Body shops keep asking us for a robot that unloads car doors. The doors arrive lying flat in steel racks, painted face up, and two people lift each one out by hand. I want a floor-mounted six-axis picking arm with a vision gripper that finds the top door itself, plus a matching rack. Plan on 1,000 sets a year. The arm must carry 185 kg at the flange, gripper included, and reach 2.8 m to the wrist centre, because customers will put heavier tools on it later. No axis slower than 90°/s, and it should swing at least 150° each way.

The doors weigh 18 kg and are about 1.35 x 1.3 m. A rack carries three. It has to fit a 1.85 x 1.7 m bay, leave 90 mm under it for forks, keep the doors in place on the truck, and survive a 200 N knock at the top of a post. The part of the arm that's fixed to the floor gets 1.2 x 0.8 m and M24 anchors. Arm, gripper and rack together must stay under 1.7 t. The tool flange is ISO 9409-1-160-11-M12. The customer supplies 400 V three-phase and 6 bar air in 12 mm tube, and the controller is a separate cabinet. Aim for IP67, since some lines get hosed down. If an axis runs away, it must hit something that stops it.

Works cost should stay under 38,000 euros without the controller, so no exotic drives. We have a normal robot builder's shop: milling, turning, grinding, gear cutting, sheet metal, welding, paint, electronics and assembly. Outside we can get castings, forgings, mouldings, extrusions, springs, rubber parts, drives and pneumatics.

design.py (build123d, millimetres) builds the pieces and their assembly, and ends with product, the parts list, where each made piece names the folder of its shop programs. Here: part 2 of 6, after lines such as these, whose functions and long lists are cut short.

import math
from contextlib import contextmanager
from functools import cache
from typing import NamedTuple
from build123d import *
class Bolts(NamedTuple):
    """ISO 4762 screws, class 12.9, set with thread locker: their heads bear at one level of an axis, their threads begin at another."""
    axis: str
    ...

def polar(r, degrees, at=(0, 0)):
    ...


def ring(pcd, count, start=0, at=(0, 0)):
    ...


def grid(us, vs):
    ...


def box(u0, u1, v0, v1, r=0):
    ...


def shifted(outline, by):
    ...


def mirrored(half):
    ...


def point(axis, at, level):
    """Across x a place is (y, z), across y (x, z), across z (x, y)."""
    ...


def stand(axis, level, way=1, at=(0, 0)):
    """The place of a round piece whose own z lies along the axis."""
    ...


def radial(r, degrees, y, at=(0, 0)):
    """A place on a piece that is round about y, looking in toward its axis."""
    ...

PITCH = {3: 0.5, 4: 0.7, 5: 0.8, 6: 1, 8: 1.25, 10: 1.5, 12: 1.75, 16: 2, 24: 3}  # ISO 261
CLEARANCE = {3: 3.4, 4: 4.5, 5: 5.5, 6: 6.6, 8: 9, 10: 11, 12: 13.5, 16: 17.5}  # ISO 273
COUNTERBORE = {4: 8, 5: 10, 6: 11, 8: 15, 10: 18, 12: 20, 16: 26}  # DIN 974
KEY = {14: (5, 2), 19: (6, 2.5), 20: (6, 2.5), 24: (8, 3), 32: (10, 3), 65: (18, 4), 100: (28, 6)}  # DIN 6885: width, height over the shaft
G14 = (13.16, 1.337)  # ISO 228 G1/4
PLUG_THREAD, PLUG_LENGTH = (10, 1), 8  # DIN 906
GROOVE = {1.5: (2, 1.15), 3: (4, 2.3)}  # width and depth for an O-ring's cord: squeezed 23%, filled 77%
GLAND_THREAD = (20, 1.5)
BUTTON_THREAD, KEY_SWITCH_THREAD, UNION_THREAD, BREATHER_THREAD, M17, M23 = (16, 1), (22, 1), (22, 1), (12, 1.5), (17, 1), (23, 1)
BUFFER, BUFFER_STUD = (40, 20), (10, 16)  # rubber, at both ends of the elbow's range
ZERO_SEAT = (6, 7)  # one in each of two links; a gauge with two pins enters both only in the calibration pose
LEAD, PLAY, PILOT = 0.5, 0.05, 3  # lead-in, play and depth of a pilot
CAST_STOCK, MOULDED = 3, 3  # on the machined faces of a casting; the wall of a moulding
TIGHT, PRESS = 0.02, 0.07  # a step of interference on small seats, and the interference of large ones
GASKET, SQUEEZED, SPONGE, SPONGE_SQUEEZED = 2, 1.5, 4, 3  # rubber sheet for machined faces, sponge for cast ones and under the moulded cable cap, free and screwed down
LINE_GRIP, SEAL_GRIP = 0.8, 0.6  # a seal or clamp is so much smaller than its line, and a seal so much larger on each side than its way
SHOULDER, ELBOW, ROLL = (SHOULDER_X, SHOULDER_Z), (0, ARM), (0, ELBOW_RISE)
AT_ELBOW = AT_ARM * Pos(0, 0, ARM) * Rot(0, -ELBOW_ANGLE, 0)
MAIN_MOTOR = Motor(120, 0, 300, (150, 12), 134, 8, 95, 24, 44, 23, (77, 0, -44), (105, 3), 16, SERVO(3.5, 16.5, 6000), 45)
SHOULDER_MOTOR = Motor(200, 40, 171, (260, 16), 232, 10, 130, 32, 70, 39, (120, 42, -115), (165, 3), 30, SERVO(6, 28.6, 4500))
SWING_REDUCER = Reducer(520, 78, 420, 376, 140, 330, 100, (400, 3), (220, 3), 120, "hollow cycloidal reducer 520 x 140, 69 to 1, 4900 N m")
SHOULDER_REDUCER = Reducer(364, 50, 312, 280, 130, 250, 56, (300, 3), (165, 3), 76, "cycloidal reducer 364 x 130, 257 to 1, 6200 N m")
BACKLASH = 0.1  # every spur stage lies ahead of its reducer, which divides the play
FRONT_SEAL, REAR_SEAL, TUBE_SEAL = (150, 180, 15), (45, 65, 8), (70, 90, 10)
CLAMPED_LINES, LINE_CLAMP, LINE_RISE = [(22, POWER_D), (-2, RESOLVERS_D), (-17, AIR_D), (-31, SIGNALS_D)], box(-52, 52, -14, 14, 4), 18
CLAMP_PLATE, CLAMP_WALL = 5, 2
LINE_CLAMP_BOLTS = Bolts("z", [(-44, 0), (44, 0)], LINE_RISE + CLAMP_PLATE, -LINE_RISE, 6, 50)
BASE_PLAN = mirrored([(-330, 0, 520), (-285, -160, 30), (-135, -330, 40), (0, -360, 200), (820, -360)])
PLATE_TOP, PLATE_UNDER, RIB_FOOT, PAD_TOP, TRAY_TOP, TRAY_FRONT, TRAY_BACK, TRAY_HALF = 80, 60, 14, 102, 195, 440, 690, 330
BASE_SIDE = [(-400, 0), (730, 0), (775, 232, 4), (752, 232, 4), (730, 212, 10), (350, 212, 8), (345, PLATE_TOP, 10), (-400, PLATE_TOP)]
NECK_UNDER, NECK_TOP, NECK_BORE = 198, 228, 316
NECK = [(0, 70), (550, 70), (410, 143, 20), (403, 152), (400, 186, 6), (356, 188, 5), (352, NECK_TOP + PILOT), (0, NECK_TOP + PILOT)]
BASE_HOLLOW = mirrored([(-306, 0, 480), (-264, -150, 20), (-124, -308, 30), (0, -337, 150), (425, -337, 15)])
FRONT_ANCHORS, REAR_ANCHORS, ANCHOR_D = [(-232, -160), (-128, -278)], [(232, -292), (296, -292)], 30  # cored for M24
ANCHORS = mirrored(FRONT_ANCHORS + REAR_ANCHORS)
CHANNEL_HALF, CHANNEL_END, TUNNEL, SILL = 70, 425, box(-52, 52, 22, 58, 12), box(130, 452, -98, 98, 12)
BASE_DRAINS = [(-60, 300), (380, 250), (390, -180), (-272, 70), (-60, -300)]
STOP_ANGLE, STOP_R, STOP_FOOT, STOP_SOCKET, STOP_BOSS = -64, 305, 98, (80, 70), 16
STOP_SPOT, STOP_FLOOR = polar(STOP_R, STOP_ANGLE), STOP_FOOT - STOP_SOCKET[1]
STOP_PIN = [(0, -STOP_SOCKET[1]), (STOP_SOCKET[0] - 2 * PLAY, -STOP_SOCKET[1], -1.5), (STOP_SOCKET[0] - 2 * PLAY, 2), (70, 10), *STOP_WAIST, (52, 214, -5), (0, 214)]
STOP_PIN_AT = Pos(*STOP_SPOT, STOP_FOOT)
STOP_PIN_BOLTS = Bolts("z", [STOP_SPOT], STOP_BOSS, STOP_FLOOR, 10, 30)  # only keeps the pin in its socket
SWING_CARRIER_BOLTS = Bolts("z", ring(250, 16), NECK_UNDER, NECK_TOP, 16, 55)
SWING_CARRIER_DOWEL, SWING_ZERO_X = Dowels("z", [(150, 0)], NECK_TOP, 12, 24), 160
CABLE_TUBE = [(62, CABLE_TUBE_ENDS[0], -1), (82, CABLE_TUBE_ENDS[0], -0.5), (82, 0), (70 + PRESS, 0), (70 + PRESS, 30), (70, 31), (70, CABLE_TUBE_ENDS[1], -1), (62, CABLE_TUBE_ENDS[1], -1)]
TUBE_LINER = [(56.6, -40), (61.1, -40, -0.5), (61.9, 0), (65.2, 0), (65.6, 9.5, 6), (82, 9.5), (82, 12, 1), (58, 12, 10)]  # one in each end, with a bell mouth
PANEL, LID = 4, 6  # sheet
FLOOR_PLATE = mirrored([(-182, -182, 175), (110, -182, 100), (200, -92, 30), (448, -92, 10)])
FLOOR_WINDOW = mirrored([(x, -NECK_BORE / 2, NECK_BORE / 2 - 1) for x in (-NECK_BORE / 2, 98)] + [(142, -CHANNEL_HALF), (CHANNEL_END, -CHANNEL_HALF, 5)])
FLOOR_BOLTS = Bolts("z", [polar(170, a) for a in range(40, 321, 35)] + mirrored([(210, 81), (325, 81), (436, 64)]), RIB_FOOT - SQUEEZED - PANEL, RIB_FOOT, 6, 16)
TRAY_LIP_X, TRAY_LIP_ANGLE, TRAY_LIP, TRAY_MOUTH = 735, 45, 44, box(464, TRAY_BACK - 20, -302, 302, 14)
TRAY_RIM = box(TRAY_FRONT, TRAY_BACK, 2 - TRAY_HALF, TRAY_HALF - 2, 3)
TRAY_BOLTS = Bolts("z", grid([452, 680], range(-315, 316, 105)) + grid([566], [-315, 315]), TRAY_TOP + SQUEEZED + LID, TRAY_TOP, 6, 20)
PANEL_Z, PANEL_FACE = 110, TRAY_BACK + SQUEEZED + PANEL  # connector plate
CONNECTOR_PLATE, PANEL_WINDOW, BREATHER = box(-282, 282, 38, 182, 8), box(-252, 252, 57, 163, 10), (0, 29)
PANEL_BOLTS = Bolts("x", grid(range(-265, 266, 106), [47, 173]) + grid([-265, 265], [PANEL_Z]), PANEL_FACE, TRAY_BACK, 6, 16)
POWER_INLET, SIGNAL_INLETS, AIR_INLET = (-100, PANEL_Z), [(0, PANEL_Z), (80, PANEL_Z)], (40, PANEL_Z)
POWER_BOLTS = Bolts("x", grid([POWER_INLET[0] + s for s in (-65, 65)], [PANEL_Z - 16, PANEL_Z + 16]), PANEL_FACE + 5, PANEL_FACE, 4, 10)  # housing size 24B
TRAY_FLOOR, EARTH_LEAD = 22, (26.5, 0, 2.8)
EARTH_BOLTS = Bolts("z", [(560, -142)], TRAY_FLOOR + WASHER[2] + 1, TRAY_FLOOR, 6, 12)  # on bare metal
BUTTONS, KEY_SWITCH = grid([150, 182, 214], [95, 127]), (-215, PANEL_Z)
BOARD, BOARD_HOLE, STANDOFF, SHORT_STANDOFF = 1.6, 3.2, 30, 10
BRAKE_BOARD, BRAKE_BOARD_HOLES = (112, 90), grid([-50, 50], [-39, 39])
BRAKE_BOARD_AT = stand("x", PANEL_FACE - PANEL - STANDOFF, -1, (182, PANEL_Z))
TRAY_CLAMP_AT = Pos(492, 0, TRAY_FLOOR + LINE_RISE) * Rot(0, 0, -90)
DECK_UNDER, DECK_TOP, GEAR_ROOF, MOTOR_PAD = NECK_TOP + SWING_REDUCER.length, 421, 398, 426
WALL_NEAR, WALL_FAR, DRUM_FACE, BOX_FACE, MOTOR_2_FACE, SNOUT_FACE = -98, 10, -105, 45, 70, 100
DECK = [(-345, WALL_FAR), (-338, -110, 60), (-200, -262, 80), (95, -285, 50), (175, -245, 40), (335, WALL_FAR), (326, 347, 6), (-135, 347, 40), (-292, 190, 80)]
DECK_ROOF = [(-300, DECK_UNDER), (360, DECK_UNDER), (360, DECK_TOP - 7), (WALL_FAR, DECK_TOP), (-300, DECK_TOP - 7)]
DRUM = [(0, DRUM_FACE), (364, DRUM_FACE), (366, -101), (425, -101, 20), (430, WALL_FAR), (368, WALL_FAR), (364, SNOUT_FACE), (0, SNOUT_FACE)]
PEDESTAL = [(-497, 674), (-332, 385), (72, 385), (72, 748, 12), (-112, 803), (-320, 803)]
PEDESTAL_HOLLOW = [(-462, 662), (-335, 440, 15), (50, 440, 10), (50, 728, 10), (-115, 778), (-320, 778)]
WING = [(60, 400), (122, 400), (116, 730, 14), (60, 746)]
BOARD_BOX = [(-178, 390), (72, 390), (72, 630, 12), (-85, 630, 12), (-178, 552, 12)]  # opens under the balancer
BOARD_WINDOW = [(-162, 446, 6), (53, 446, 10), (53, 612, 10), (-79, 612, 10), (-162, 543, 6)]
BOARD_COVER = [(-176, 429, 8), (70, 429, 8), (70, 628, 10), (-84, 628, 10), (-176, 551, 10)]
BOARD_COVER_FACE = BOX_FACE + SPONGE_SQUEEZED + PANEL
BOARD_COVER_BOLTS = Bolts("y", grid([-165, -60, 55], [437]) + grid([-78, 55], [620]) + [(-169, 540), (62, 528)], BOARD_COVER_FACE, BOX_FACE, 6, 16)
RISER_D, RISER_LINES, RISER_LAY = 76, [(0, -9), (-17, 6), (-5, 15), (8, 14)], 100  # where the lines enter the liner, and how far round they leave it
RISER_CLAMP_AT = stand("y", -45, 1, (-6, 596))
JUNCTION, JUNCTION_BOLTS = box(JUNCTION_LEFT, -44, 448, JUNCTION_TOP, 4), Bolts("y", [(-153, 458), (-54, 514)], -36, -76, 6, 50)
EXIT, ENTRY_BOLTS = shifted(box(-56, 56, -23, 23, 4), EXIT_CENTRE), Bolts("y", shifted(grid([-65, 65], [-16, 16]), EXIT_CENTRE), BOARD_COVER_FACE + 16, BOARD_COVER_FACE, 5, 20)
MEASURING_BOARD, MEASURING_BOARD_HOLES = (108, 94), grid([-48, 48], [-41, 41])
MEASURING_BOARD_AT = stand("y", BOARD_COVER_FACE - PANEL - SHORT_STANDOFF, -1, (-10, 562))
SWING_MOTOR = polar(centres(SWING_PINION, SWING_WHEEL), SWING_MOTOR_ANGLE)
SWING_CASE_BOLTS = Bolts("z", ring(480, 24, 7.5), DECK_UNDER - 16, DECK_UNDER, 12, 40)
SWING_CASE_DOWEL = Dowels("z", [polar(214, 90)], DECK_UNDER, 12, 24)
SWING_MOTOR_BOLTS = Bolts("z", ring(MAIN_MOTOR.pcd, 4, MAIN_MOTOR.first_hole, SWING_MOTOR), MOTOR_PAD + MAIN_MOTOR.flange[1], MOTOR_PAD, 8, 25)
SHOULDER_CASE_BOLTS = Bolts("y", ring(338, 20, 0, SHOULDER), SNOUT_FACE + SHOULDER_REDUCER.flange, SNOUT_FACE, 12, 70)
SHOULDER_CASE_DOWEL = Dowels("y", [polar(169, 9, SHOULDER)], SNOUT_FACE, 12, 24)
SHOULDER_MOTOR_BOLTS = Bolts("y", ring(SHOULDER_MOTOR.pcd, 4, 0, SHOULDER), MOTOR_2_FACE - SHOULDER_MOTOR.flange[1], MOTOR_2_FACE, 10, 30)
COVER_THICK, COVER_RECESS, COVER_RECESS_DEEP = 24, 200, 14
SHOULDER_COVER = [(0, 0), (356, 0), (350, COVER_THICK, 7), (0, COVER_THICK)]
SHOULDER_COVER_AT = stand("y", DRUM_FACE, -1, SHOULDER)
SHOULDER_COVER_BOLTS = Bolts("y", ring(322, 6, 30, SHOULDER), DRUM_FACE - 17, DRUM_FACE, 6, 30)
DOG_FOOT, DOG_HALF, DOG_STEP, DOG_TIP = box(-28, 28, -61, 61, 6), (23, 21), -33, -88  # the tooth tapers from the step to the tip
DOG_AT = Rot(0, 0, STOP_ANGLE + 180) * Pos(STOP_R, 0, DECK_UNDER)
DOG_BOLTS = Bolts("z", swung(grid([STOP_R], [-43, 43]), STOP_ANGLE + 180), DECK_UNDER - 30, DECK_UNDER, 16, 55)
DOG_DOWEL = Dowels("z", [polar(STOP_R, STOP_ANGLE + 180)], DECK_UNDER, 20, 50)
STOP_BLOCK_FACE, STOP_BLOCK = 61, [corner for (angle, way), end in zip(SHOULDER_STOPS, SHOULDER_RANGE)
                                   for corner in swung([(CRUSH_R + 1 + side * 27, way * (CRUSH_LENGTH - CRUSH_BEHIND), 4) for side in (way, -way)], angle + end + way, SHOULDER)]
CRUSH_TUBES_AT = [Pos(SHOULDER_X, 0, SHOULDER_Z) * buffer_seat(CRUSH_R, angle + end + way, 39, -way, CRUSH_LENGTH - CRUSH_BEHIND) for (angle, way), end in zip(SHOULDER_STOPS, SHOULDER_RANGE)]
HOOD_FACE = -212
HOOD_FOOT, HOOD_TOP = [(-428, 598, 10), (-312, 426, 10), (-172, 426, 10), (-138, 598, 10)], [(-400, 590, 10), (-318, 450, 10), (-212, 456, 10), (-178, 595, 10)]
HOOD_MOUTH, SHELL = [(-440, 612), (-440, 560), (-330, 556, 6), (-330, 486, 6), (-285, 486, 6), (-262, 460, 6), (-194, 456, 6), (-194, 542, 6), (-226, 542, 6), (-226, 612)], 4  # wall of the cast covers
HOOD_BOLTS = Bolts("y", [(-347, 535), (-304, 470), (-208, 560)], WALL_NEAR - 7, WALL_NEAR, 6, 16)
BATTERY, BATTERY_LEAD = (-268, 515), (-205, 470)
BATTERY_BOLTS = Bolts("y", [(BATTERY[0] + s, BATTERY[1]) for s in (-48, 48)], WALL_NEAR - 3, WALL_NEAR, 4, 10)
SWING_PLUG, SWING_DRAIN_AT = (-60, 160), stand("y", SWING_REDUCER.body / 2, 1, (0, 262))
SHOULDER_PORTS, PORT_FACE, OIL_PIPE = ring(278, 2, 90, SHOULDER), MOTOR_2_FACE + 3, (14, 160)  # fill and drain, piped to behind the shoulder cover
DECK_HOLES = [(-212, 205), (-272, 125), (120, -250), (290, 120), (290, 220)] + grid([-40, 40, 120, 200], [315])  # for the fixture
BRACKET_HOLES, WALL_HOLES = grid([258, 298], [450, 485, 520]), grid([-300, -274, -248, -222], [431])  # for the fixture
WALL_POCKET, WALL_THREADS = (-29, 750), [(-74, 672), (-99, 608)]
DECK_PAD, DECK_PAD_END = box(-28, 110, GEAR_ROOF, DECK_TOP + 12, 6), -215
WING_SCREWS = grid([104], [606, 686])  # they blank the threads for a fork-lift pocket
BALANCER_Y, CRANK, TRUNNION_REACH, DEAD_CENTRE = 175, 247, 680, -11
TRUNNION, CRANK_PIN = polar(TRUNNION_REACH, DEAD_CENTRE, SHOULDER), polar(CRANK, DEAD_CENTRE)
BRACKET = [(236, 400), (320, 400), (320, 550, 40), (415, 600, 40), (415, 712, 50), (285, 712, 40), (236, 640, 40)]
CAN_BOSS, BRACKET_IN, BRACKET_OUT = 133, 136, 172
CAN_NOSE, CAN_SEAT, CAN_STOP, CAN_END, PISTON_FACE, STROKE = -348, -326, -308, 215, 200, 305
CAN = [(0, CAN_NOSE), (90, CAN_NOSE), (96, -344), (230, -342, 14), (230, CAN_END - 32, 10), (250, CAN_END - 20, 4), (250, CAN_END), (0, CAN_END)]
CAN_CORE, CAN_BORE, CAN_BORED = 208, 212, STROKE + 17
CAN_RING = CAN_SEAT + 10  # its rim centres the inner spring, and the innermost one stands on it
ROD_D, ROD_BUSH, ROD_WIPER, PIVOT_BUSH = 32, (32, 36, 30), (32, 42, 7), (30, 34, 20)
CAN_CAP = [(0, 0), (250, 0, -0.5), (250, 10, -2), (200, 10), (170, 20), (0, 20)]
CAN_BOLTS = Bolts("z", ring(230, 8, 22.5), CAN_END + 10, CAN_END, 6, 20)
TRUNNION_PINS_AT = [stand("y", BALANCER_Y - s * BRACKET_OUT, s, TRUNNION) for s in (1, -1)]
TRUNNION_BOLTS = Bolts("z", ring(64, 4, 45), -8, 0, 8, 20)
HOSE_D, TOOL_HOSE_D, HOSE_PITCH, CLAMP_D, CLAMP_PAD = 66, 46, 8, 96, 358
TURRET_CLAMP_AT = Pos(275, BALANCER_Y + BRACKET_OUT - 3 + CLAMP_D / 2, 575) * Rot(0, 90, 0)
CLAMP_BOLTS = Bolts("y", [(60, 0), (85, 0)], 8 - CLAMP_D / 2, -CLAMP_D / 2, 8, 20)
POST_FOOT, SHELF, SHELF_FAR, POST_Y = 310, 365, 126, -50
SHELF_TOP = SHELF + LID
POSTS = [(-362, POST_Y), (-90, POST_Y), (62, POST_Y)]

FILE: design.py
# The guide holds both trunks where they cross the lower arm's plane, in the one sector that the arm never sweeps
GUIDE_X, GUIDE_FOOT, GUIDE_SPAN = -228, -150, (238, 268)
TRUNK_GUIDE = [(298, 122, 6), (298, 208, 6), (185, 208, 15), (185, GUIDE_SPAN[1], 25)]
TRUNK_GUIDE_BOLTS = Bolts("y", grid([-192, -164], [sum(GUIDE_SPAN) / 2]), SHELF_FAR + 2 * LID, SHELF_FAR + LID, 6, 14)
GUIDE_SADDLE_AT = stand("x", GUIDE_X, 1, (282, 166)) * Rot(0, 0, 90)
POST_BOLTS = Bolts("z", POSTS, SHELF_TOP, SHELF, 8, 20)
APRON_BOLTS = Bolts("y", [(-90, 254), (30, 254)], SHELF_FAR + LID, SHELF_FAR, 10, 25)
GUIDE, GUIDE_D, NOSE_FACE, SLIDER_FRONT, SLIDER_BACK, TAKE_UP = (-8, 400), 20, -415, 220, 300, 300
RETRACTOR_SPRING = (28, 2.5)
RETRACTOR_COVER = [(-68, 0), (-58, 0), (-58, 16), (-65, 18), (-65, 61, 39), (47, 61, 21), (47, 22), (50, 22), (50, 64, 24), (-68, 64, 42)]
COVER_BACK, COVER_STRIP = 245, [(-240, 1, 3), (235, 1, 3), (235, 21, 3), (-222, 21, 10)]
RETRACTOR_COVER_BOLTS = Bolts("z", grid([-320, -140, 40], [-63]), SHELF, SHELF_TOP, 4, 16)
NOSE_BOLTS, NOSE_GROOVES = Bolts("z", grid([-450], [-42, 26]), SHELF, SHELF_TOP, 6, 20), range(-32, 29, 20)
NOSE_TIP, NOSE_RIB = NOSE_FACE - 88, NOSE_FACE - 20  # the guide rod ends on the rib
NOSE_ROWS = [(NOSE_FACE, -68, 50, 64, 42, 24), (NOSE_TIP, -58, 50, 50, 34, 20)]  # x, both sides, height, both radii
END_BLOCK_BOLTS = Bolts("z", grid([SLIDER_BACK + 10], [-26, 10]), SHELF, SHELF_TOP, 6, 16)
SLIDER_PLAN, SLIDER_ARM = [(250, 10), (294, 10), (294, 54, 8), (362, 54, 6), (362, 116, 6), (250, 116, 6)], 18
SLIDER_BODY, SLIDER_UNDER, SLIDER_TOP = box(SLIDER_FRONT - 4, SLIDER_BACK + 4, -38, 22, 4), SHELF_TOP + 2, 420
SLIDER_PAD, SLIDER_ENDS = box(251, 360, 57, 113, 6), [box(x, x + 10, -40, 24) for x in (SLIDER_FRONT - 10, SLIDER_BACK)]  # milled for the holder, the spring and the end block
SLIDER_BUSH, GLIDES = (GUIDE_D + PLAY, 23, 15), [(290, 100), (260, -28)]  # the glides keep it from turning on the rod
END_BLOCK = [(-36, SHELF_TOP), (20, SHELF_TOP), (20, 425, 12), (-36, 425, 12)]
HOSE_Y, CLAMP_RISE, HOLDER_FOOT = 85, 112, box(-54, 54, -26, 26, 6)
HOLDERS_AT = [Pos(x, HOSE_Y, SHELF_TOP + SLIDER_ARM) for x in (-305, 305)]
HOLDER_SPOTS = grid([-45, 45], [0])
FIXED_HOLDER_BOLTS, SLIDING_HOLDER_BOLTS = Bolts("z", HOLDER_SPOTS, 10, -SLIDER_ARM - LID, 8, 45), Bolts("z", HOLDER_SPOTS, 10, 0, 8, 25)
SLIDE_STOP = (250 - TAKE_UP - 12.5, HOSE_Y)
WEAR_RINGS = [((-940, 92, 462), (-1, 0.02, -0.08)), ((-1195, 143, 397), (-1, 0.5, -0.6)), ((-1288, 220, 300), (-0.5, 0.3, -1))]
WEAR_RINGS_AT = [(body, AT_ELBOW * Plane(spot, z_dir=way).location) for body, (spot, way) in zip(("elbow", "forearm", "forearm"), WEAR_RINGS)]
HOSE_TAIL, HOSE_BELOW, HOSE_ABOVE = 45, [(150, 405, -185), (-30, 405, -50), (-112, 400, 80), (-162, 400, 317)], [(-122, 420, 816), (-10, 475, 945)]
HOSE_LOOP = [(150, 485, -20), (350, 445, 100), (500, 350, 240), (570, 210, 385), (490, 105, 478)]

# ---- gripper
ADAPTER_UNDER, HUB_TOP, GUSSET_TOP, DISC_TOP, RAIL_TOP, RAIL, CUBE, CUP_PLATE_TOP, CUP_PLATE = -34, -46, -82, -310, -322, 30, 40, -425, 20
RAIL_Z, FRAME_X, FRAME_Y = RAIL_TOP - RAIL / 2, 150, 305
ADAPTER = [(60, HUB_TOP, -0.5), (122, HUB_TOP, -1), (122, ADAPTER_UNDER), (184, ADAPTER_UNDER, -1), (184, 0, -1), (100 - PLAY, 0), (100 - PLAY, 6, -1), (60, 6, -0.5)]
PEDESTAL_HUB = [(0, GUSSET_TOP), (122, GUSSET_TOP, -0.5), (122, HUB_TOP, -1), (60 - PLAY, HUB_TOP), (60 - PLAY, HUB_TOP + 5, -1), (0, HUB_TOP + 5)]
GUSSETS, SLEEVE_D, SLEEVE_Z, DISC_D = 8, 60, (-240, -135), 340
GUSSET = [(SLEEVE_D / 2, DISC_TOP), (160, DISC_TOP), (160, DISC_TOP + 6), (59, GUSSET_TOP), (SLEEVE_D / 2, GUSSET_TOP)]
PEDESTAL_BOLTS = Bolts("z", ring(96, GUSSETS, 22.5), GUSSET_TOP, HUB_TOP, 10, 60)
DISC_BOLTS = Bolts("z", grid([-FRAME_X, FRAME_X], [-45, 45]), DISC_TOP, RAIL_TOP, 6, 20)
CORNERS = [(-FRAME_X, -FRAME_Y), (FRAME_X, -FRAME_Y), (FRAME_X, FRAME_Y), (-FRAME_X, FRAME_Y)]
KNUCKLE_D, KNUCKLE_TOP, POST_LENGTH = 64, 22, RAIL_Z - CUBE / 2 - CUP_PLATE_TOP
KNUCKLE = [(0, -CUBE / 2), (KNUCKLE_D, -CUBE / 2, 9), (KNUCKLE_D, KNUCKLE_TOP, 14), (0, KNUCKLE_TOP)]  # with a flat for each rail
CORNER_POST = [(0, 0), (50, 0, 6), (50, POST_LENGTH, 6), (0, POST_LENGTH)]
CUBES_AT = [Pos(*c, RAIL_Z) * Rot(0, 0, 90 * k) for k, c in enumerate(CORNERS)]
CUBE_BOLTS = [Bolts(axis, [(0, 0)], way * 15, way * CUBE / 2, 8, 20) for axis, way in (("x", 1), ("y", 1), ("z", -1))]
T_SLOT = [(15, -4.1), (12.8, -4.1), (12.8, -8.2), (10, -8.2), (6, -4), (6, 4), (10, 8.2), (12.8, 8.2), (12.8, 4.1), (15, 4.1)]  # slot 8
CUP_PLATE_BOLTS = Bolts("z", CORNERS, CUP_PLATE_TOP - CUP_PLATE, CUP_PLATE_TOP, 8, 35)
CUP_PITCH = 87
CUP_ROW = [(-CUP_PITCH, (2.5 - k) * CUP_PITCH) for k in range(6)] + [(0, -2.5 * CUP_PITCH)]
CUPS = CUP_ROW + [(-x, -y) for x, y in CUP_ROW]
CUP_LINES = [CUP_ROW, CUPS[:len(CUP_ROW) - 1:-1]]  # in the order of their vacuum tubes
PLUNGERS = {f"plunger {k + 1}": spot for k, spot in enumerate(CUPS)}
CUP_PLATE_PLAN = mirrored([(-177, -332, 26), (-110, -332, 12), (-110, -300, 10), (110, -300, 10), (110, -332, 12), (177, -332, 26)])
STEM_HEIGHT, TEE_RISE, CUP_TOP, CUP_LIP = 62, 15, -33, -62
PLUNGER_D, PLUNGER_STROKE, PLUNGER_HEAD, PLUNGER_STUD = 12, 20, (18, 38, 43), 5  # the head's diameter and levels
FITTING_TOP = -PLUNGER_STROKE - 1
STEM = [(PLUNGER_D + PLAY, 0), (GLAND_THREAD[0], 0, -1), (GLAND_THREAD[0], CUP_PLATE), (34, CUP_PLATE, -1), (34, CUP_PLATE + 26, -2), (24, CUP_PLATE + 26), (24, CUP_PLATE + STEM_HEIGHT, -1),
        (G14[0], CUP_PLATE + STEM_HEIGHT), (G14[0], CUP_PLATE + STEM_HEIGHT - 12), (PLUNGER_D + PLAY, CUP_PLATE + STEM_HEIGHT - 12)]
SCANNER_Y = FRAME_Y + RAIL / 2
SCANNER = [(-88, -452, 8), (88, -452, 8), (88, -352, 6), (48, -352, 2), (44, -366, 2), (22, -366, 2), (18, -352, 2), (-18, -352, 2), (-22, -366, 2), (-44, -366, 2), (-48, -352, 2), (-88, -352, 6)]
SCANNER_WINDOWS, SCANNER_PLUG = grid([-45, 45], [SCANNER_Y + 30]), (-70, SCANNER_Y + 30)
BRACKET_BOLTS = Bolts("y", grid([-45, 45], [RAIL_Z]), SCANNER_Y + LID, SCANNER_Y, 6, 14)
SCANNER_BOLTS = Bolts("y", grid([-60, 60], [-390]), SCANNER_Y, SCANNER_Y + LID, 6, 16)
HOSE_END, LID_HOLE = (54, 197), 30
BOX_X, BOX_HALF, BOX_ENDS, BOX_WALL, BOX_PLATE, BOX_FOOT, BOX_TOP = HOSE_END[0], 27, (154, 366), 2, 3, -300, -190
VALVE_BOX, BOX_FLOOR = box(BOX_X - BOX_HALF, BOX_X + BOX_HALF, *BOX_ENDS, 5), BOX_FOOT - BOX_PLATE
BOX_RIBS, BOX_RIB = range(170, 351, 9), (3, 1.5)  # their width and height
BOX_CHANNELS = grid([BOX_X - 22, BOX_X + 22], [BOX_ENDS[0] + 5, BOX_ENDS[1] - 5])
BOX_BOLTS = Bolts("z", grid([BOX_X - 36, BOX_X + 36], [FRAME_Y]), BOX_FOOT, RAIL_TOP, 6, 30)
BOX_LID_BOLTS, BOX_FLOOR_BOLTS = Bolts("z", BOX_CHANNELS, BOX_TOP + BOX_PLATE, BOX_TOP, 4, 16), Bolts("z", BOX_CHANNELS, BOX_FLOOR, BOX_FOOT, 4, 16)
BOX_POST = (-30, 150)
BOX_POST_BOLTS = [Bolts("z", [BOX_POST], BOX_TOP + 3, BOX_TOP, 8, 20), Bolts("z", [BOX_POST], RAIL_TOP, DISC_TOP, 8, 25)]
EJECTORS, IO_MODULE, OUTLET_Y, MODULE_HALF = [(BOX_X - 16, 306), (BOX_X + 16, 306)], (BOX_X, 306), 242, 7.5  # side by side
BOX_OUTLET = box(BOX_X - 22, BOX_X + 22, OUTLET_Y - 9, OUTLET_Y + 9, 6)
OUTLET_LINES = [(BOX_X - 5, 7), (BOX_X + 5, 7)] + [(x, 8) for x, _ in EJECTORS]  # scanner cables and vacuum tubes
EJECTOR_BOLTS = Bolts("z", [(x, y + s) for x, y in EJECTORS + [IO_MODULE] for s in (-34, 34)], BOX_FOOT + 3, BOX_FOOT, 4, 10)
# Each hose ends in a ribbed split cuff; three set screws run in its groove, so that it swivels and cannot pull out
CUFF_WALL, CUFF_GROOVE, SLEEVE_FLOOR, SLEEVE_TOP, GLAND_FLOOR, GLAND_TOP = 5, 12, 24, 84, 54, 78
SLEEVE_BORE, GLAND_BORE = (d + 2 * CUFF_WALL + 0.3 for d in (HOSE_D, TOOL_HOSE_D))
HOSE_SLEEVE = [(48, 0, -1), (78, 0, -1), (78, 14), (90, 14), (90, 46, -1), (84, 46), (84, SLEEVE_TOP, -1), (SLEEVE_BORE, SLEEVE_TOP, -1), (SLEEVE_BORE, SLEEVE_FLOOR), (48, SLEEVE_FLOOR)]
BOX_GLAND = [(37, 0, -0.5), (54, 0, -0.5), (54, 8), (66, 22), (66, 50), (76, 56), (76, GLAND_TOP, -2), (GLAND_BORE, GLAND_TOP, -1), (GLAND_BORE, GLAND_FLOOR), (37, GLAND_FLOOR)]
HOSE_ARM = [(-28, 66, 4), (28, 66, 4), (104, 175, 40), (104, 243, 44), (2, 243, 44), (-28, 110, 40)]
HOSE_ARM_BOLTS = Bolts("z", grid([-14, 14], [78]), ADAPTER_UNDER - LID, ADAPTER_UNDER, 6, 20)
SLEEVE_BOLTS = Bolts("z", ring(63, 3, 90, HOSE_END), ADAPTER_UNDER - LID, ADAPTER_UNDER, 5, 16)
GLAND_BOLTS = Bolts("z", ring(45, 3, 90, HOSE_END), BOX_TOP, BOX_TOP + BOX_PLATE, 4, 16)

# ---- rack and doors
RACK_TURN = -3
AT_RACK = Rot(0, 0, RACK_TURN) * Pos(-1680, 108, 0)
RACK_X, RACK_Y, RACK_FOOT, RIM, BAR, RACK_PITCH, RACK_POST, POST_TOP = 1650, 1510, 105, (60, 50, 3), (40, 40, 2), 272, (40, 2), 765
FOOT_WING, FOOT_INSET, RACK_LIFT = (115, 40), 8, 50
RACK_LINES = [k * RACK_PITCH for k in range(-2, 3)]
SHORT_BAR = RACK_Y / 2 - RIM[0] - RACK_LINES[-1] - BAR[0] / 2
SILL_POST, SIDE_POSTS = (544, -285), [(544, 590), (-744, 544), (-735, -272), (-272, -668), (-272, 590)]
DOORS, DOOR_PITCH, DOOR_UNDER, SILL_LAND, ROOF_LAND = 3, 115, 630, 602, 465
# The lowest door lies on four rests, and each of the others on the one below, by the pads of its inner panel
DOOR_RESTS, PLUG_HEAD, DOOR_PADS = grid([0, RACK_PITCH], [-RACK_PITCH, RACK_PITCH]), 5, grid([45, 377], [-340, 440])
REST_TOP = DOOR_UNDER - (DOORS - 1) * DOOR_PITCH - PLUG_HEAD
# For transport a pin is pushed in over each door's sill; for picking they are drawn back
KEEPER_PIN, KEEPER_GRIP, KEEPER_LEVELS = (12, 90), (18, 50), [712 - k * DOOR_PITCH for k in range(DOORS)]
KEEPER_TRAVEL = KEEPER_PIN[1] - RACK_POST[0]
KEEPERS = {f"keeper {k + 1}": AT_RACK * Pos(*SILL_POST) * stand("y", -RACK_POST[0] / 2 - KEEPER_TRAVEL, -1, (0, z)) for k, z in enumerate(KEEPER_LEVELS)}
DOOR_CENTRE = AT_RACK * Pos(124, 66)  # of mass; picked there, each cup bears 13 of its 60 N
# The gripper comes down tilted as the door's skin is, so that both rows of plungers go in equally far and the door hangs as it lay
PICK_LEVEL, PICK_TILT, DOOR_LIFT, RACK_CLEAR, CARRY = 725.8, 3.3, 500, 540, 75
PICK_STROKE, CROWN = 10, 2.3  # the two middle plungers take up the door's crown
LIFTS = [round(DOOR_LIFT * (1 - math.cos(math.pi * k / 10)) / 2) for k in range(1, 11)]  # 1.7 m/s2 at most
WHEEL_ARCH = [(502, -326, 40), (512, -256, 24), (610, -230, 20)]  # the sill post stands in it
DOOR_PLAN = [*WHEEL_ARCH, (492, 620, 30), (280, 720, 150), (50, 690, 200), (-205, 535), (-205, -575, 20), (-30, -585, 200), (340, -510, 120)]
DOOR_SKIN = [(625, 684), (505, 690), (452, 697, 12), (440, 708, 12), (400, 709, 40), (240, 738, 900), (-20, 716, 500), (-110, 697, 12), (-122, 684, 12), (-210, 655)]  # with a crease at sill and shoulder
DOOR_HEM, DOOR_WALL, GLASS_REBATE = 6, 3, (8, 12)
INNER_PANEL = [(488, -318, 40), (505, 400, 200), (470, 612, 30), (278, 706, 140), (54, 676, 190), (-200, 522, 6), (-200, -562, 12), (-30, -571, 200), (334, -497, 110)]
INNER_SIDE = [(-210, 590), (-160, 590, 30), (-50, DOOR_UNDER, 30), (400, DOOR_UNDER, 10), (450, SILL_LAND, 20), (625, SILL_LAND)]
DOOR_OPENINGS, GLASS_SLOT = [box(30, 330, -220, 200, 50), box(90, 330, 340, 580, 50)], box(-495, 470, 628, 642, 5)
HANDLE_AT, HANDLE_WIDTH, HANDLE_DISH = (-22, -440), 30, [(0, 696), (70, 696, 50), (136, 724), (0, 724)]
HANDLE = [(-108, 706), (-98, 730, 16), (0, 738, 400), (98, 730, 16), (108, 706), (68, 706), (60, 721, 7), (-60, 721, 7), (-68, 706)]
WINDOW_FRAME = [(-195, 530), (-460, 560, 600), (-690, 520), (-690, 565), (-718, 565), (-722, 10, 900), (-625, -340, 15), (-195, -572)]
WINDOWS = [[(-215, 482, 10), (-460, 515, 550), (-672, 476, 15), (-674, 10, 700), (-612, -215, 10), (-215, -235, 10)], [(-215, -268, 10), (-603, -248, 8), (-586, -305, 10), (-215, -505, 10)]]
WINDOW_SIDE = [(-190, 652), (-460, 592, 900), (-725, 492), (-725, ROOF_LAND), (-610, ROOF_LAND), (-450, 552, 300), (-190, 608)]


# ======== features


class Drilled(NamedTuple):
    """A line of a piece's hole table; the hole runs along the place's z."""
    place: Location
    d: float
    depth: float
    kind: str = "drill"
    pitch: float = 0
    sink: tuple = ()


class Bored(NamedTuple):
    """A seat, or with an outer diameter a spigot, cut along the place's z."""
    place: Location
    d: float
    depth: float
    outer: float = 0


HOLE_TABLE = []  # holes, seats and spigots, as they are modelled


def across(axis, level):
    return {"x": Plane.YZ.offset(level), "y": Plane.XZ.offset(-level), "z": Plane.XY.offset(level)}[axis]


def corners(outline):
    """Each corner as one point, the two ends of its chamfer, or the three points of its arc."""
    out = []
    for k, (u, v, *size) in enumerate(outline):
        p, r = Vector(u, v), size[0] if size else 0
        a, b = ((Vector(*outline[n % len(outline)][:2]) - p).normalized() for n in (k - 1, k + 1))
        half = math.radians(a.get_angle(b)) / 2
        if r > 0:
            out.append([p + a * (r / math.tan(half)), p + (a + b).normalized() * (r / math.sin(half) - r), p + b * (r / math.tan(half))])
        else:
            out.append([p - a * r, p - b * r] if r else [p])
    return out


def sketch(outline, plane=Plane.XY):
    ends = corners(outline)
    with BuildSketch(plane) as face:
        with BuildLine():
            for corner, following in zip(ends, ends[1:] + ends[:1]):
                if len(corner) > 1:
                    (ThreePointArc if len(corner) == 3 else Line)(*corner)
                Line(corner[-1], following[0])
        make_face()
    return face.sketch


def slab(outline, axis, start, end, mode=Mode.ADD, draft=0):
    """Extrudes an outline from one level to another."""
    face, way = sketch(outline, across(axis, start)).face(), point(axis, (0, 0), end - start).normalized()
    return extrude(face if face.normal_at().dot(way) > 0 else -face, abs(end - start), taper=draft, mode=mode)


def turned(profile, axis="z", at=(0, 0), mode=Mode.ADD):
    """Revolves a profile about an axis."""
    origin, radial, along = point(axis, at, 0), point(axis, (1, 0), 0), point(axis, (0, 0), 1)
    return revolve(sketch([(d / 2, *rest) for d, *rest in profile], Plane(origin, radial, radial.cross(along))), Axis(origin, along), mode=mode)


def disc(d, axis, start, end, spots=((0, 0),), mode=Mode.ADD, draft=0):
    """Extrudes a circle at each spot."""
    length, up = abs(end - start), (Align.CENTER, Align.CENTER, Align.MIN)
    with Locations([stand(axis, start, math.copysign(1, end - start), at) for at in spots]):
        if draft:
            Cone(d / 2, d / 2 - length * math.tan(math.radians(draft)), length, align=up, mode=mode)
        else:
            Cylinder(d / 2, length, align=up, mode=mode)


def sink(profile, places):
    with BuildPart() as cutter:
        turned(profile)
    add([place * cutter.part.solid() for place in places], mode=Mode.SUBTRACT)


def tip(d):
    return d / 2 / math.tan(math.radians(59))


def spots_at(axis, level, way, spots, frame=Location()):
    return [frame * stand(axis, level, way, at) for at in spots]


def drill(places, d, depth, counterbore=()):
    """Through holes; a counterbore (diameter, depth) lies above each place."""
    HOLE_TABLE.extend(Drilled(place, d, depth, sink=counterbore) for place in places)
    mouth = [(0, -counterbore[1]), (counterbore[0], -counterbore[1]), (counterbore[0], 0)] if counterbore else [(0, 0)]
    sink(mouth + [(d, 0), (d, depth), (0, depth)], places)


def blind(places, d, depth):
    HOLE_TABLE.extend(Drilled(place, d, depth, "blind") for place in places)
    sink([(0, 0), (d, 0), (d, depth), (0, depth + tip(d))], places)


def tap(places, d, pitch, depth):
    """Threads, with the tap drill three pitches deeper."""
    HOLE_TABLE.extend(Drilled(place, d, depth, "tap", pitch) for place in places)
    core, deep = round(d - pitch + 0.01, 1), depth + 3 * pitch
    sink([(0, 0), (d, 0), (d, depth), (core, depth), (core, deep), (0, deep + tip(core))], places)


def ream(places, d, depth, run_on=0):
    """H7 holes, with the drill a little deeper; in a jig the reamer runs on toward the drill's point."""
    HOLE_TABLE.extend(Drilled(place, d, depth, "ream") for place in places)
    sink([(0, 0), (d, 0), (d, depth + run_on), (d - 0.3, depth + run_on), (d - 0.3, depth + 0.6), (0, depth + 0.6 + tip(d - 0.3))], places)


def seat(d, axis, mouth, floor, at=(0, 0)):
    """A bored seat with its lead-in."""
    place, depth = stand(axis, mouth, math.copysign(1, floor - mouth), at), abs(floor - mouth)
    HOLE_TABLE.append(Bored(place, d, depth))
    sink([(0, 0), (d + 2 * LEAD, 0), (d, LEAD), (d, depth), (0, depth)], [place])


def spigot(d, outer, axis, top, floor):
    """Cuts the face back round a spigot with its lead-in."""
    place, depth = stand(axis, top, math.copysign(1, floor - top)), abs(floor - top)
    HOLE_TABLE.append(Bored(place, d, depth, outer))
    sink([(d - 2 * LEAD, 0), (outer, 0), (outer, depth), (d, depth), (d, LEAD)], [place])


def clearance_holes(bolts, frame=Location(), sunk=0, depth=None):
    drill(spots_at(bolts.axis, bolts.head, bolts.way, bolts.spots, frame), CLEARANCE[bolts.m], depth or abs(bolts.face - bolts.head), (COUNTERBORE[bolts.m], sunk) if sunk else ())


def thread_depth(bolts):
    return math.ceil(bolts.length - abs(bolts.face - bolts.head) + 2 * PITCH[bolts.m])


def tapped_holes(bolts, frame=Location(), depth=None):
    tap(spots_at(bolts.axis, bolts.face, bolts.way, bolts.spots, frame), bolts.m, PITCH[bolts.m], depth or thread_depth(bolts))


def bought_holes(bolts, frame=Location()):
    """The tapped holes that a bought part comes with."""
    sink(box(0, bolts.m, 0, thread_depth(bolts)), spots_at(bolts.axis, bolts.face, bolts.way, bolts.spots, frame))


def dowel_holes(pins, way, frame=Location(), depth=0, run_on=0.5):
    ream(spots_at(pins.axis, pins.face, way, pins.spots, frame), pins.d, depth or pins.length / 2 + 1, run_on)


def bought_dowel_holes(pins, frame):
    """Radial slots in a reducer: its pilot centres it, and the pin only clocks it."""
    for x, y, z in (place.position for place in spots_at(pins.axis, pins.face, 1, pins.spots, frame)):
        with BuildSketch(Plane.XY.offset(z)) as slot, Locations((x, y)):
            SlotOverall(pins.d + 0.8, pins.d, rotation=math.degrees(math.atan2(y, x)))
        extrude(slot.sketch, pins.length / 2 + 1, both=True, mode=Mode.SUBTRACT)


def zero_seats(*places):
    ream(places, *ZERO_SEAT, 0.5)


def buffer_threads(seats):
    tap([place * Rot(180, 0, 0) for place in seats], BUFFER_STUD[0], PITCH[BUFFER_STUD[0]], BUFFER_STUD[1] + 3)


def groove(o_ring, face, way):
    """An O-ring's groove in a mounting face."""
    width, depth = GROOVE[o_ring[1]]
    turned(box(sum(o_ring) - width, sum(o_ring) + width, face, face + way * depth), mode=Mode.SUBTRACT)


def inset(outline, wall):
    """A convex outline, smaller by a wall all round."""
    out = []
    for k, (u, v, r) in enumerate(outline):
        a, b = (Vector(outline[n % len(outline)][0] - u, outline[n % len(outline)][1] - v).normalized() for n in (k - 1, k + 1))
        p = Vector(u, v) + (a + b).normalized() * (wall / math.sin(math.radians(a.get_angle(b)) / 2))
        out.append((p.X, p.Y, max(r - wall, 1)))
    return out


def edges_at(builder, axis, level):
    k = "xyz".index(axis)
    return [e for e in builder.edges() if all(abs(tuple(e @ t)[k] - level) < 1e-4 for t in (0, 0.3, 0.6))]


def blend(builder, radius):
    """Rounds the corners that the last feature made."""
    fillet(builder.edges(Select.NEW), radius)


def key(d, start, end, mode=Mode.ADD):
    """A parallel key in a shaft or, subtracted, its keyway in a hub."""
    width, height = KEY[d]
    half, top = (width / 2 - TIGHT, d / 2 + height) if mode == Mode.ADD else (width / 2, d / 2 + height + 0.3)
    slab(box(0.4 * d, top, -half, half), "z", start, end, mode)


def teeth(gear, level=0):
    """The outline of a 20 degree spur gear, a tooth on +x."""
    involute = lambda r: math.degrees(math.tan(a := math.acos(min(base / r, 1))) - a)
    r = gear.module * gear.teeth / 2
    base, top, root, step = r * math.cos(math.radians(20)), r + gear.module, r - 1.25 * gear.module, 360 / gear.teeth
    half = math.degrees((math.pi * gear.module / 2 - BACKLASH) / (2 * r)) + involute(r)
    low = max(base, root)
    flank = [(q, half - involute(q)) for q in (low, (low + top) / 2, top)]
    with BuildSketch(Plane.XY.offset(level)) as face:
        with BuildLine():
            for a in (k * step for k in range(gear.teeth)):
                for side in (-1, 1):
                    ThreePointArc(*[polar(q, a + side * b) for q, b in flank])
                    if low > root:
                        Line(polar(root, a + side * flank[0][1]), polar(low, a + side * flank[0][1]))
                Line(polar(top, a - flank[2][1]), polar(top, a + flank[2][1]))
                Line(polar(root, a + flank[0][1]), polar(root, a + step - flank[0][1]))
        make_face()
    return face.sketch


def meshed(driver, spin, toward, gear):
    """The turn that sets a gear's gap against its neighbour's tooth."""
    return toward + 180 + (180 + (toward - spin) * driver.teeth) / gear.teeth


# ======== base


@cache
def base_skin():
    with BuildPart() as skin:
        slab(BASE_PLAN, "z", 0, 240, draft=1.5)
        slab(BASE_SIDE, "y", -400, 400, Mode.INTERSECT)
        slab([(-TRAY_HALF + 4, PLATE_TOP, 8), (TRAY_HALF - 4, PLATE_TOP, 8), (TRAY_HALF, 250), (-TRAY_HALF, 250)], "x", 300, TRAY_FRONT, Mode.SUBTRACT)
        slab([(TRAY_FRONT - 14, 70), (TRAY_FRONT + 5, 70), (TRAY_FRONT + 5, TRAY_TOP), (TRAY_FRONT - 1, TRAY_TOP), (TRAY_FRONT - 5, 88)], "y", -TRAY_HALF - 5, TRAY_HALF + 5)
        slab(box(-TRAY_HALF, TRAY_HALF, TRAY_TOP, 250), "x", 400, 800, Mode.SUBTRACT)
        turned(NECK)
        blend(skin, 20)
        for a, b in zip(ANCHORS[::2], ANCHORS[1::2]):  # anchor pads
            with BuildSketch(Plane.XY.offset(PLATE_TOP - 5)):
                SlotCenterPoint(((a[0] + b[0]) / 2, (a[1] + b[1]) / 2), b, 66)
            extrude(amount=PAD_TOP - PLATE_TOP + 5, taper=12)
        disc(STOP_SOCKET[0] + 40, "z", PLATE_TOP - 4, STOP_FOOT, [STOP_SPOT], draft=10)
    return skin.part


@cache
def base_room():
    """The ribbed hollow under the plate, the cable channel and the tray."""
    with BuildPart() as room:
        slab(BASE_HOLLOW, "z", -30, PLATE_UNDER)
        turned([(364, 50), (490, 50), (490, 68), (364, 132, 8)])
        disc(364, "z", RIB_FOOT, 140, mode=Mode.SUBTRACT)
        slab(box(0, 430, -CHANNEL_HALF - 22, CHANNEL_HALF + 22), "z", RIB_FOOT, 140, Mode.SUBTRACT)
        with Locations((0, 0, RIB_FOOT)), PolarLocations(280, 5, 90, 225):  # ribs
            Box(220, 18, 130, align=(Align.CENTER, Align.CENTER, Align.MIN), mode=Mode.SUBTRACT)
        disc(72, "z", 0, 140, ANCHORS, Mode.SUBTRACT)
        disc(STOP_SOCKET[0] + 50, "z", STOP_BOSS, 140, [STOP_SPOT], Mode.SUBTRACT)
        disc(STOP_SOCKET[0] - 8, "z", STOP_FLOOR + 3, STOP_FOOT + 30, [STOP_SPOT])
        disc(ANCHOR_D, "z", -20, 130, ANCHORS)
        disc(NECK_BORE, "z", -10, NECK_UNDER)
        disc(TUBE_SEAL[0] - 8, "z", 150, 260)
        slab([(140, 50), (245, 50), (245, 68), (182, 132, 8), (140, 132)], "y", -CHANNEL_HALF, CHANNEL_HALF)
        slab(box(-CHANNEL_HALF, CHANNEL_HALF, -30, PLATE_UNDER, 10), "x", 0, CHANNEL_END)
        slab(TUNNEL, "x", CHANNEL_END, 470)
        slab(SILL, "z", -30, RIB_FOOT)
        slab(TRAY_MOUTH, "z", TRAY_FLOOR, 260)
        slab(PANEL_WINDOW, "x", 600, 720)
        slab(box(TRAY_BACK, 830, -TRAY_HALF, TRAY_HALF), "z", -30, 260)
    return room.part

def make_base():
    with BuildPart() as base:
        add(base_skin())
        add(base_room(), mode=Mode.SUBTRACT)
        seat(SWING_REDUCER.carrier, "z", NECK_TOP + PILOT, NECK_TOP)
        seat(TUBE_SEAL[0], "z", NECK_UNDER, NECK_TOP + PILOT)
        seat(STOP_SOCKET[0], "z", STOP_FOOT, STOP_FLOOR, STOP_SPOT)
        for bolts in (SWING_CARRIER_BOLTS, STOP_PIN_BOLTS):
            clearance_holes(bolts)
        dowel_holes(SWING_CARRIER_DOWEL, -1)
        zero_seats(stand("y", 359, -1, (SWING_ZERO_X, PLATE_UNDER)))
        for bolts in (FLOOR_BOLTS, TRAY_BOLTS, PANEL_BOLTS, EARTH_BOLTS):
            tapped_holes(bolts)
        tapped_holes(LINE_CLAMP_BOLTS, TRAY_CLAMP_AT)
        tap(spots_at("x", TRAY_BACK, -1, [BREATHER]), *BREATHER_THREAD, 24)
        drill(spots_at("z", PLATE_TOP, -1, BASE_DRAINS), 8.5, PLATE_TOP - PLATE_UNDER)
    return base.part


def make_stop_pin():
    with BuildPart() as pin:
        turned(STOP_PIN)
        tapped_holes(STOP_PIN_BOLTS, STOP_PIN_AT.inverse())
    return pin.part


def make_cable_tube():
    with BuildPart() as tube:
        turned(CABLE_TUBE)
    return tube.part


def make_tube_liner():
    with BuildPart() as liner:
        turned(TUBE_LINER)
    return liner.part


def make_clamp_plate():
    """Spreads the screws' load over the plastic of a line clamp."""
    with BuildPart() as plate:
        slab(LINE_CLAMP, "z", LINE_RISE, LINE_CLAMP_BOLTS.head)
        clearance_holes(LINE_CLAMP_BOLTS._replace(face=LINE_RISE))
    return plate.part


def line_seats():
    with BuildPart() as seats:
        for x, d in CLAMPED_LINES:
            turned([(0, -15), (d + 2, -15), (d - LINE_GRIP, -9), (d - LINE_GRIP, 9), (d + 2, 15), (0, 15)], "y", (x, 0))
    return seats.part


def make_line_clamp():
    """One of two like halves, cored from behind; screwed face to face, they squeeze each line."""
    with BuildPart() as clamp:
        slab(LINE_CLAMP, "z", 0, -LINE_RISE, draft=1)
        with BuildPart(mode=Mode.SUBTRACT):
            for side in (-1, 1):
                slab(shifted(box(-49.5, 49.5, -5.2, 5.2, 1.5), (0, side * 6.2)), "z", -LINE_RISE, -CLAMP_WALL, draft=0.6)
            for x, d in CLAMPED_LINES:
                disc(d + 2 * CLAMP_WALL + 0.4, "y", -15, 15, [(x, 0)], Mode.SUBTRACT)
            for side in (-1, 1):  # the screws' bosses
                slab(shifted(box(-10, 10, -5, 5, 4.5), (side * 49, 0)), "z", -LINE_RISE - 1, 0, Mode.SUBTRACT, -0.6)
        add(line_seats(), mode=Mode.SUBTRACT)
        disc(CLEARANCE[LINE_CLAMP_BOLTS.m], "z", 0, -LINE_RISE, LINE_CLAMP_BOLTS.spots, Mode.SUBTRACT, -0.6)
    return clamp.part


def gasket(outline, window, bolts, thick=GASKET):
    """It lies on the face that the screws go into, and is drawn free."""
    top = bolts.face - bolts.way * thick
    with BuildPart() as sheet:
        slab(outline, bolts.axis, bolts.face, top)
        slab(window, bolts.axis, bolts.face, top, Mode.SUBTRACT)
        clearance_holes(bolts._replace(head=top))
    return sheet.part


def make_floor_gasket():
    return gasket(FLOOR_PLATE, FLOOR_WINDOW, FLOOR_BOLTS)


def make_tray_gasket():
    return gasket(TRAY_RIM, TRAY_MOUTH, TRAY_BOLTS)


def make_panel_gasket():
    return gasket(CONNECTOR_PLATE, PANEL_WINDOW, PANEL_BOLTS)


def make_floor_plate():
    with BuildPart() as plate:
        slab(FLOOR_PLATE, "z", FLOOR_BOLTS.head, FLOOR_BOLTS.head + PANEL)
        clearance_holes(FLOOR_BOLTS)
    return plate.part


def make_tray_cover():
    """Thick enough to stand on."""
    top = TRAY_BOLTS.head
    knee, inner = (TRAY_LIP_X, top - LID), (TRAY_LIP_X - LID * math.tan(math.radians(TRAY_LIP_ANGLE / 2)), top)
    end = polar(TRAY_LIP, TRAY_LIP_ANGLE, knee)
    with BuildPart() as cover:
        slab([(TRAY_FRONT, top - LID), (*knee, 2 * LID), end, polar(LID, TRAY_LIP_ANGLE + 90, end), (*inner, LID), (TRAY_FRONT, top)], "y", 2 - TRAY_HALF, TRAY_HALF - 2)
        clearance_holes(TRAY_BOLTS)
    return cover.part


def make_connector_plate():
    with BuildPart() as plate:
        slab(CONNECTOR_PLATE, "x", PANEL_FACE - PANEL, PANEL_FACE)
        disc(UNION_THREAD[0] + 0.5, "x", TRAY_BACK, PANEL_FACE, [AIR_INLET], Mode.SUBTRACT)
        slab(shifted(box(-54, 54, -17.5, 17.5, 4), POWER_INLET), "x", TRAY_BACK, PANEL_FACE, Mode.SUBTRACT)
        clearance_holes(PANEL_BOLTS)
        tapped_holes(POWER_BOLTS)
        for spots, thread in ((SIGNAL_INLETS, GLAND_THREAD), (BUTTONS, BUTTON_THREAD), ([KEY_SWITCH], KEY_SWITCH_THREAD)):
            tap(spots_at("x", PANEL_FACE, -1, spots), *thread, 2 * PANEL)
        tap(spots_at("z", -STANDOFF, -1, BRAKE_BOARD_HOLES, BRAKE_BOARD_AT), 3, PITCH[3], 2 * PANEL)
    return plate.part


def circuit_board(size, holes):
    with BuildPart() as board:
        with BuildSketch():
            Rectangle(*size)
            with Locations(holes):
                Circle(BOARD_HOLE / 2, mode=Mode.SUBTRACT)
        extrude(amount=BOARD)
    return board.part


def make_brake_board():
    return circuit_board(BRAKE_BOARD, BRAKE_BOARD_HOLES)


def make_measuring_board():
    return circuit_board(MEASURING_BOARD, MEASURING_BOARD_HOLES)


# ======== turret


@cache
def turret_skin():
    with BuildPart() as skin:
        slab(DECK, "z", DECK_UNDER, DECK_TOP + 5)
        slab(DECK_ROOF, "x", -400, 400, Mode.INTERSECT)
        fillet([e for e in skin.edges() if e.bounding_box().min.Z > DECK_TOP - 8 and e.bounding_box().min.Y < WALL_FAR - 1], 12)
        with BuildPart(mode=Mode.PRIVATE) as pedestal:
            slab(PEDESTAL, "y", WALL_FAR, WALL_NEAR, draft=1.5)
            fillet(min(edges_at(pedestal, "y", WALL_NEAR), key=lambda e: e.center().X + e.center().Z / 2), 16)
        add(pedestal.part)
        turned(DRUM, "y", SHOULDER)
        slab(WING, "y", WALL_NEAR, WALL_NEAR + 10)
        slab(DECK_PAD, "y", WALL_NEAR + 5, DECK_PAD_END, draft=1.5)
        slab(BOARD_BOX, "y", WALL_FAR, BOX_FACE, draft=1.5)
        slab(STOP_BLOCK, "y", WALL_FAR, STOP_BLOCK_FACE, draft=1.2)
        for side in (-1, 1):  # trunnion brackets
            slab(BRACKET, "y", BALANCER_Y + side * BRACKET_IN, BALANCER_Y + side * (BRACKET_OUT - 3))
            disc(92, "y", BALANCER_Y + side * (BRACKET_OUT - 3), BALANCER_Y + side * BRACKET_OUT, [TRUNNION], draft=10)
        disc(152, "z", GEAR_ROOF, MOTOR_PAD, [SWING_MOTOR])
        disc(30, "z", GEAR_ROOF, MOTOR_PAD, [SWING_PLUG])
    return skin.part


@cache
def turret_room():
    """The rooms of motor 2, the board and the swing gears."""
    with BuildPart() as room:
        turned([(0, -150), (300, -150), (300, -82), (388, -82, 12), (388, -10, 12), (310, -10), (310, PORT_FACE, 5), (263, PORT_FACE), (262, MOTOR_2_FACE),
                (122, MOTOR_2_FACE), (122, 140), (0, 140)], "y", SHOULDER)
        slab(PEDESTAL_HOLLOW, "y", WALL_NEAR + 19, WALL_FAR - 22)
        slab(inset(JUNCTION, -3), "y", WALL_NEAR, JUNCTION_BOLTS.face, Mode.SUBTRACT)
        x, y, z = RISER_CLAMP_AT.position
        slab(shifted(inset(LINE_CLAMP, -6), (x, z)), "y", WALL_NEAR, y - LINE_RISE, Mode.SUBTRACT)
        slab(BOARD_WINDOW, "y", -40, 90)
        disc(SWING_REDUCER.bore, "z", 330, GEAR_ROOF)
        disc(28, "y", -10, 360, [TRUNNION])
        disc(RISER_D, "z", 340, 455)
        disc(87, "z", 340, 450, [SWING_MOTOR])
    return room.part


def make_turret():
    with BuildPart() as turret:
        add(turret_skin())
        add(turret_room(), mode=Mode.SUBTRACT)
        seat(SWING_REDUCER.pilot, "z", DECK_UNDER, DECK_UNDER + PILOT)
        seat(TUBE_SEAL[1], "z", GEAR_ROOF, GEAR_ROOF + TUBE_SEAL[2])
        seat(MAIN_MOTOR.pilot, "z", MOTOR_PAD, MOTOR_PAD - 5, SWING_MOTOR)
        seat(SHOULDER_MOTOR.pilot, "y", MOTOR_2_FACE, MOTOR_2_FACE + 6, SHOULDER)
        seat(SHOULDER_REDUCER.pilot, "y", SNOUT_FACE, SNOUT_FACE - PILOT, SHOULDER)
        for side in (-1, 1):
            seat(40, "y", BALANCER_Y + side * BRACKET_OUT, BALANCER_Y + side * (BRACKET_IN - 1), TRUNNION)
        for bolts in (SWING_CASE_BOLTS, SWING_MOTOR_BOLTS, SHOULDER_CASE_BOLTS, SHOULDER_MOTOR_BOLTS, SHOULDER_COVER_BOLTS, BOARD_COVER_BOLTS, DOG_BOLTS, HOOD_BOLTS, BATTERY_BOLTS, JUNCTION_BOLTS):
            tapped_holes(bolts)
        for place in TRUNNION_PINS_AT:
            tapped_holes(TRUNNION_BOLTS, place, 40)
        buffer_threads(CRUSH_TUBES_AT)
        tapped_holes(CLAMP_BOLTS, TURRET_CLAMP_AT)
        tapped_holes(LINE_CLAMP_BOLTS, RISER_CLAMP_AT)
        tap(spots_at("z", MOTOR_PAD, -1, [SWING_PLUG]), *PLUG_THREAD, 32)
        tap(spots_at("y", WALL_NEAR, 1, [BATTERY_LEAD]), *BREATHER_THREAD, 22)  # for the lead's gland
        seat(30, "y", WALL_NEAR, WALL_NEAR + 12, WALL_POCKET)
        tap(spots_at("y", WALL_NEAR, 1, WALL_THREADS), 8, PITCH[8], 10)
        tap(spots_at("y", WALL_NEAR, 1, WING_SCREWS), 8, PITCH[8], 14)
        tap(spots_at("y", PORT_FACE, 1, SHOULDER_PORTS), *PLUG_THREAD, SNOUT_FACE - PILOT - PORT_FACE - 2)
        for pins, way in ((SWING_CASE_DOWEL, 1), (DOG_DOWEL, 1), (SHOULDER_CASE_DOWEL, -1)):
            dowel_holes(pins, way)
        zero_seats(stand("y", 347, -1, (SWING_ZERO_X, DECK_UNDER + 20)), radial(215, 45, -2, SHOULDER))
        drill(spots_at("z", DECK_UNDER, 1, DECK_HOLES), 8.5, 55)
        for side in (-1, 1):
            drill(spots_at("y", BALANCER_Y + side * BRACKET_OUT, -side, BRACKET_HOLES), 9, BRACKET_OUT - BRACKET_IN)
        drill(spots_at("y", WALL_NEAR, 1, WALL_HOLES), 9, WALL_FAR - WALL_NEAR)
    return turret.part


@cache
def cover_casting():
    with BuildPart() as cover:
        turned(SHOULDER_COVER)
        slab(box(-COVER_RECESS / 2, COVER_RECESS / 2, -COVER_RECESS / 2, COVER_RECESS / 2, 22), "z", COVER_THICK, COVER_THICK - COVER_RECESS_DEEP, Mode.SUBTRACT, 12)
        fillet(edges_at(cover, "z", COVER_THICK - COVER_RECESS_DEEP), 4)
    return cover.part


def make_shoulder_cover():
    with BuildPart() as cover:
        add(cover_casting())
        clearance_holes(SHOULDER_COVER_BOLTS, SHOULDER_COVER_AT.inverse(), 7)
    return cover.part


def dog_casting():
    with BuildPart() as dog:
        slab(DOG_FOOT, "z", CAST_STOCK, DOG_TIP, draft=1.5)
        for side in (-1, 1):
            slab([(side * DOG_HALF[0], DOG_STEP, 6), (side * 70, DOG_STEP), (side * 70, DOG_TIP), (side * DOG_HALF[1], DOG_TIP)], "x", -30, 30, Mode.SUBTRACT)
    return dog.part


def make_stop_dog():
    with BuildPart() as dog:
        add(dog_casting())
        split(bisect_by=Plane.XY, keep=Keep.BOTTOM)
        clearance_holes(DOG_BOLTS, DOG_AT.inverse(), CAST_STOCK)
        dowel_holes(DOG_DOWEL, -1, DOG_AT.inverse())
    return dog.part


def make_board_cover():
    with BuildPart() as cover:
        slab(BOARD_COVER, "y", BOARD_COVER_FACE - PANEL, BOARD_COVER_FACE)
        slab(EXIT, "y", BOX_FACE, BOARD_COVER_FACE, Mode.SUBTRACT)
        clearance_holes(BOARD_COVER_BOLTS)
        tapped_holes(ENTRY_BOLTS)
        tap(spots_at("z", -SHORT_STANDOFF, -1, MEASURING_BOARD_HOLES, MEASURING_BOARD_AT), 3, PITCH[3], 2 * PANEL)
    return cover.part


def make_board_gasket():
    return gasket(BOARD_COVER, BOARD_WINDOW, BOARD_COVER_BOLTS, SPONGE)


@cache
def hood_skin():
    with BuildPart() as skin:
        loft([sketch(HOOD_FOOT, across("y", WALL_NEAR)), sketch(HOOD_TOP, across("y", HOOD_FACE))])
        fillet(edges_at(skin, "y", HOOD_FACE), 4)
    return skin.part


@cache
def hood_room():
    with BuildPart() as room:
        loft([sketch(inset(HOOD_FOOT, SHELL), across("y", WALL_NEAR)), sketch(inset(HOOD_TOP, SHELL), across("y", HOOD_FACE + SHELL))])
        slab(HOOD_FOOT, "y", WALL_NEAR, HOOD_BOLTS.head, Mode.SUBTRACT)
        slab(HOOD_MOUTH, "y", HOOD_BOLTS.head - 1, WALL_NEAR + 25)
        disc(13, "y", HOOD_BOLTS.head, HOOD_FACE - 10, HOOD_BOLTS.spots)  # the driver's way
    return room.part


def make_battery_hood():
    with BuildPart() as hood:
        add(hood_skin())
        add(hood_room(), mode=Mode.SUBTRACT)
        drill(spots_at("y", WALL_NEAR, -1, HOOD_BOLTS.spots), CLEARANCE[HOOD_BOLTS.m], WALL_NEAR - HOOD_BOLTS.head)
    return hood.part


# ======== balancer


@cache
def can_skin():
    with BuildPart() as skin:
        turned(CAN)
        for side in (-1, 1):
            disc(70, "y", side * 100, side * CAN_BOSS, draft=8)
            blend(skin, 5)
    return skin.part


@cache
def can_room():
    with BuildPart() as room:
        turned([(0, CAN_NOSE - 50), (30, CAN_NOSE - 50), (30, CAN_STOP), (62, CAN_STOP), (66, CAN_SEAT), (104, CAN_SEAT), (106, CAN_RING), (122, CAN_RING), (124, CAN_SEAT),
                (CAN_CORE, CAN_SEAT, 2), (CAN_CORE, CAN_END + 80), (0, CAN_END + 80)])
    return room.part


def make_balancer_can():
    with BuildPart() as can:
        add(can_skin())
        add(can_room(), mode=Mode.SUBTRACT)
        seat(CAN_BORE, "z", CAN_END, CAN_END - CAN_BORED)
        seat(ROD_WIPER[1], "z", CAN_NOSE, CAN_NOSE + ROD_WIPER[2])
        seat(ROD_BUSH[1], "z", CAN_NOSE + ROD_WIPER[2], CAN_STOP + 1)
        for side in (-1, 1):
            seat(PIVOT_BUSH[1], "y", side * CAN_BOSS, side * (CAN_BOSS - PIVOT_BUSH[2]))
        tapped_holes(CAN_BOLTS)
    return can.part


def make_balancer_cap():
    with BuildPart() as cap:
        turned(CAN_CAP)
        clearance_holes(CAN_BOLTS, Pos(0, 0, -CAN_END))
        tap(spots_at("z", 20, -1, ring(120, 2)), 10, PITCH[10], 24)  # vents; jacking screws in them unload the crank pin
    return cap.part
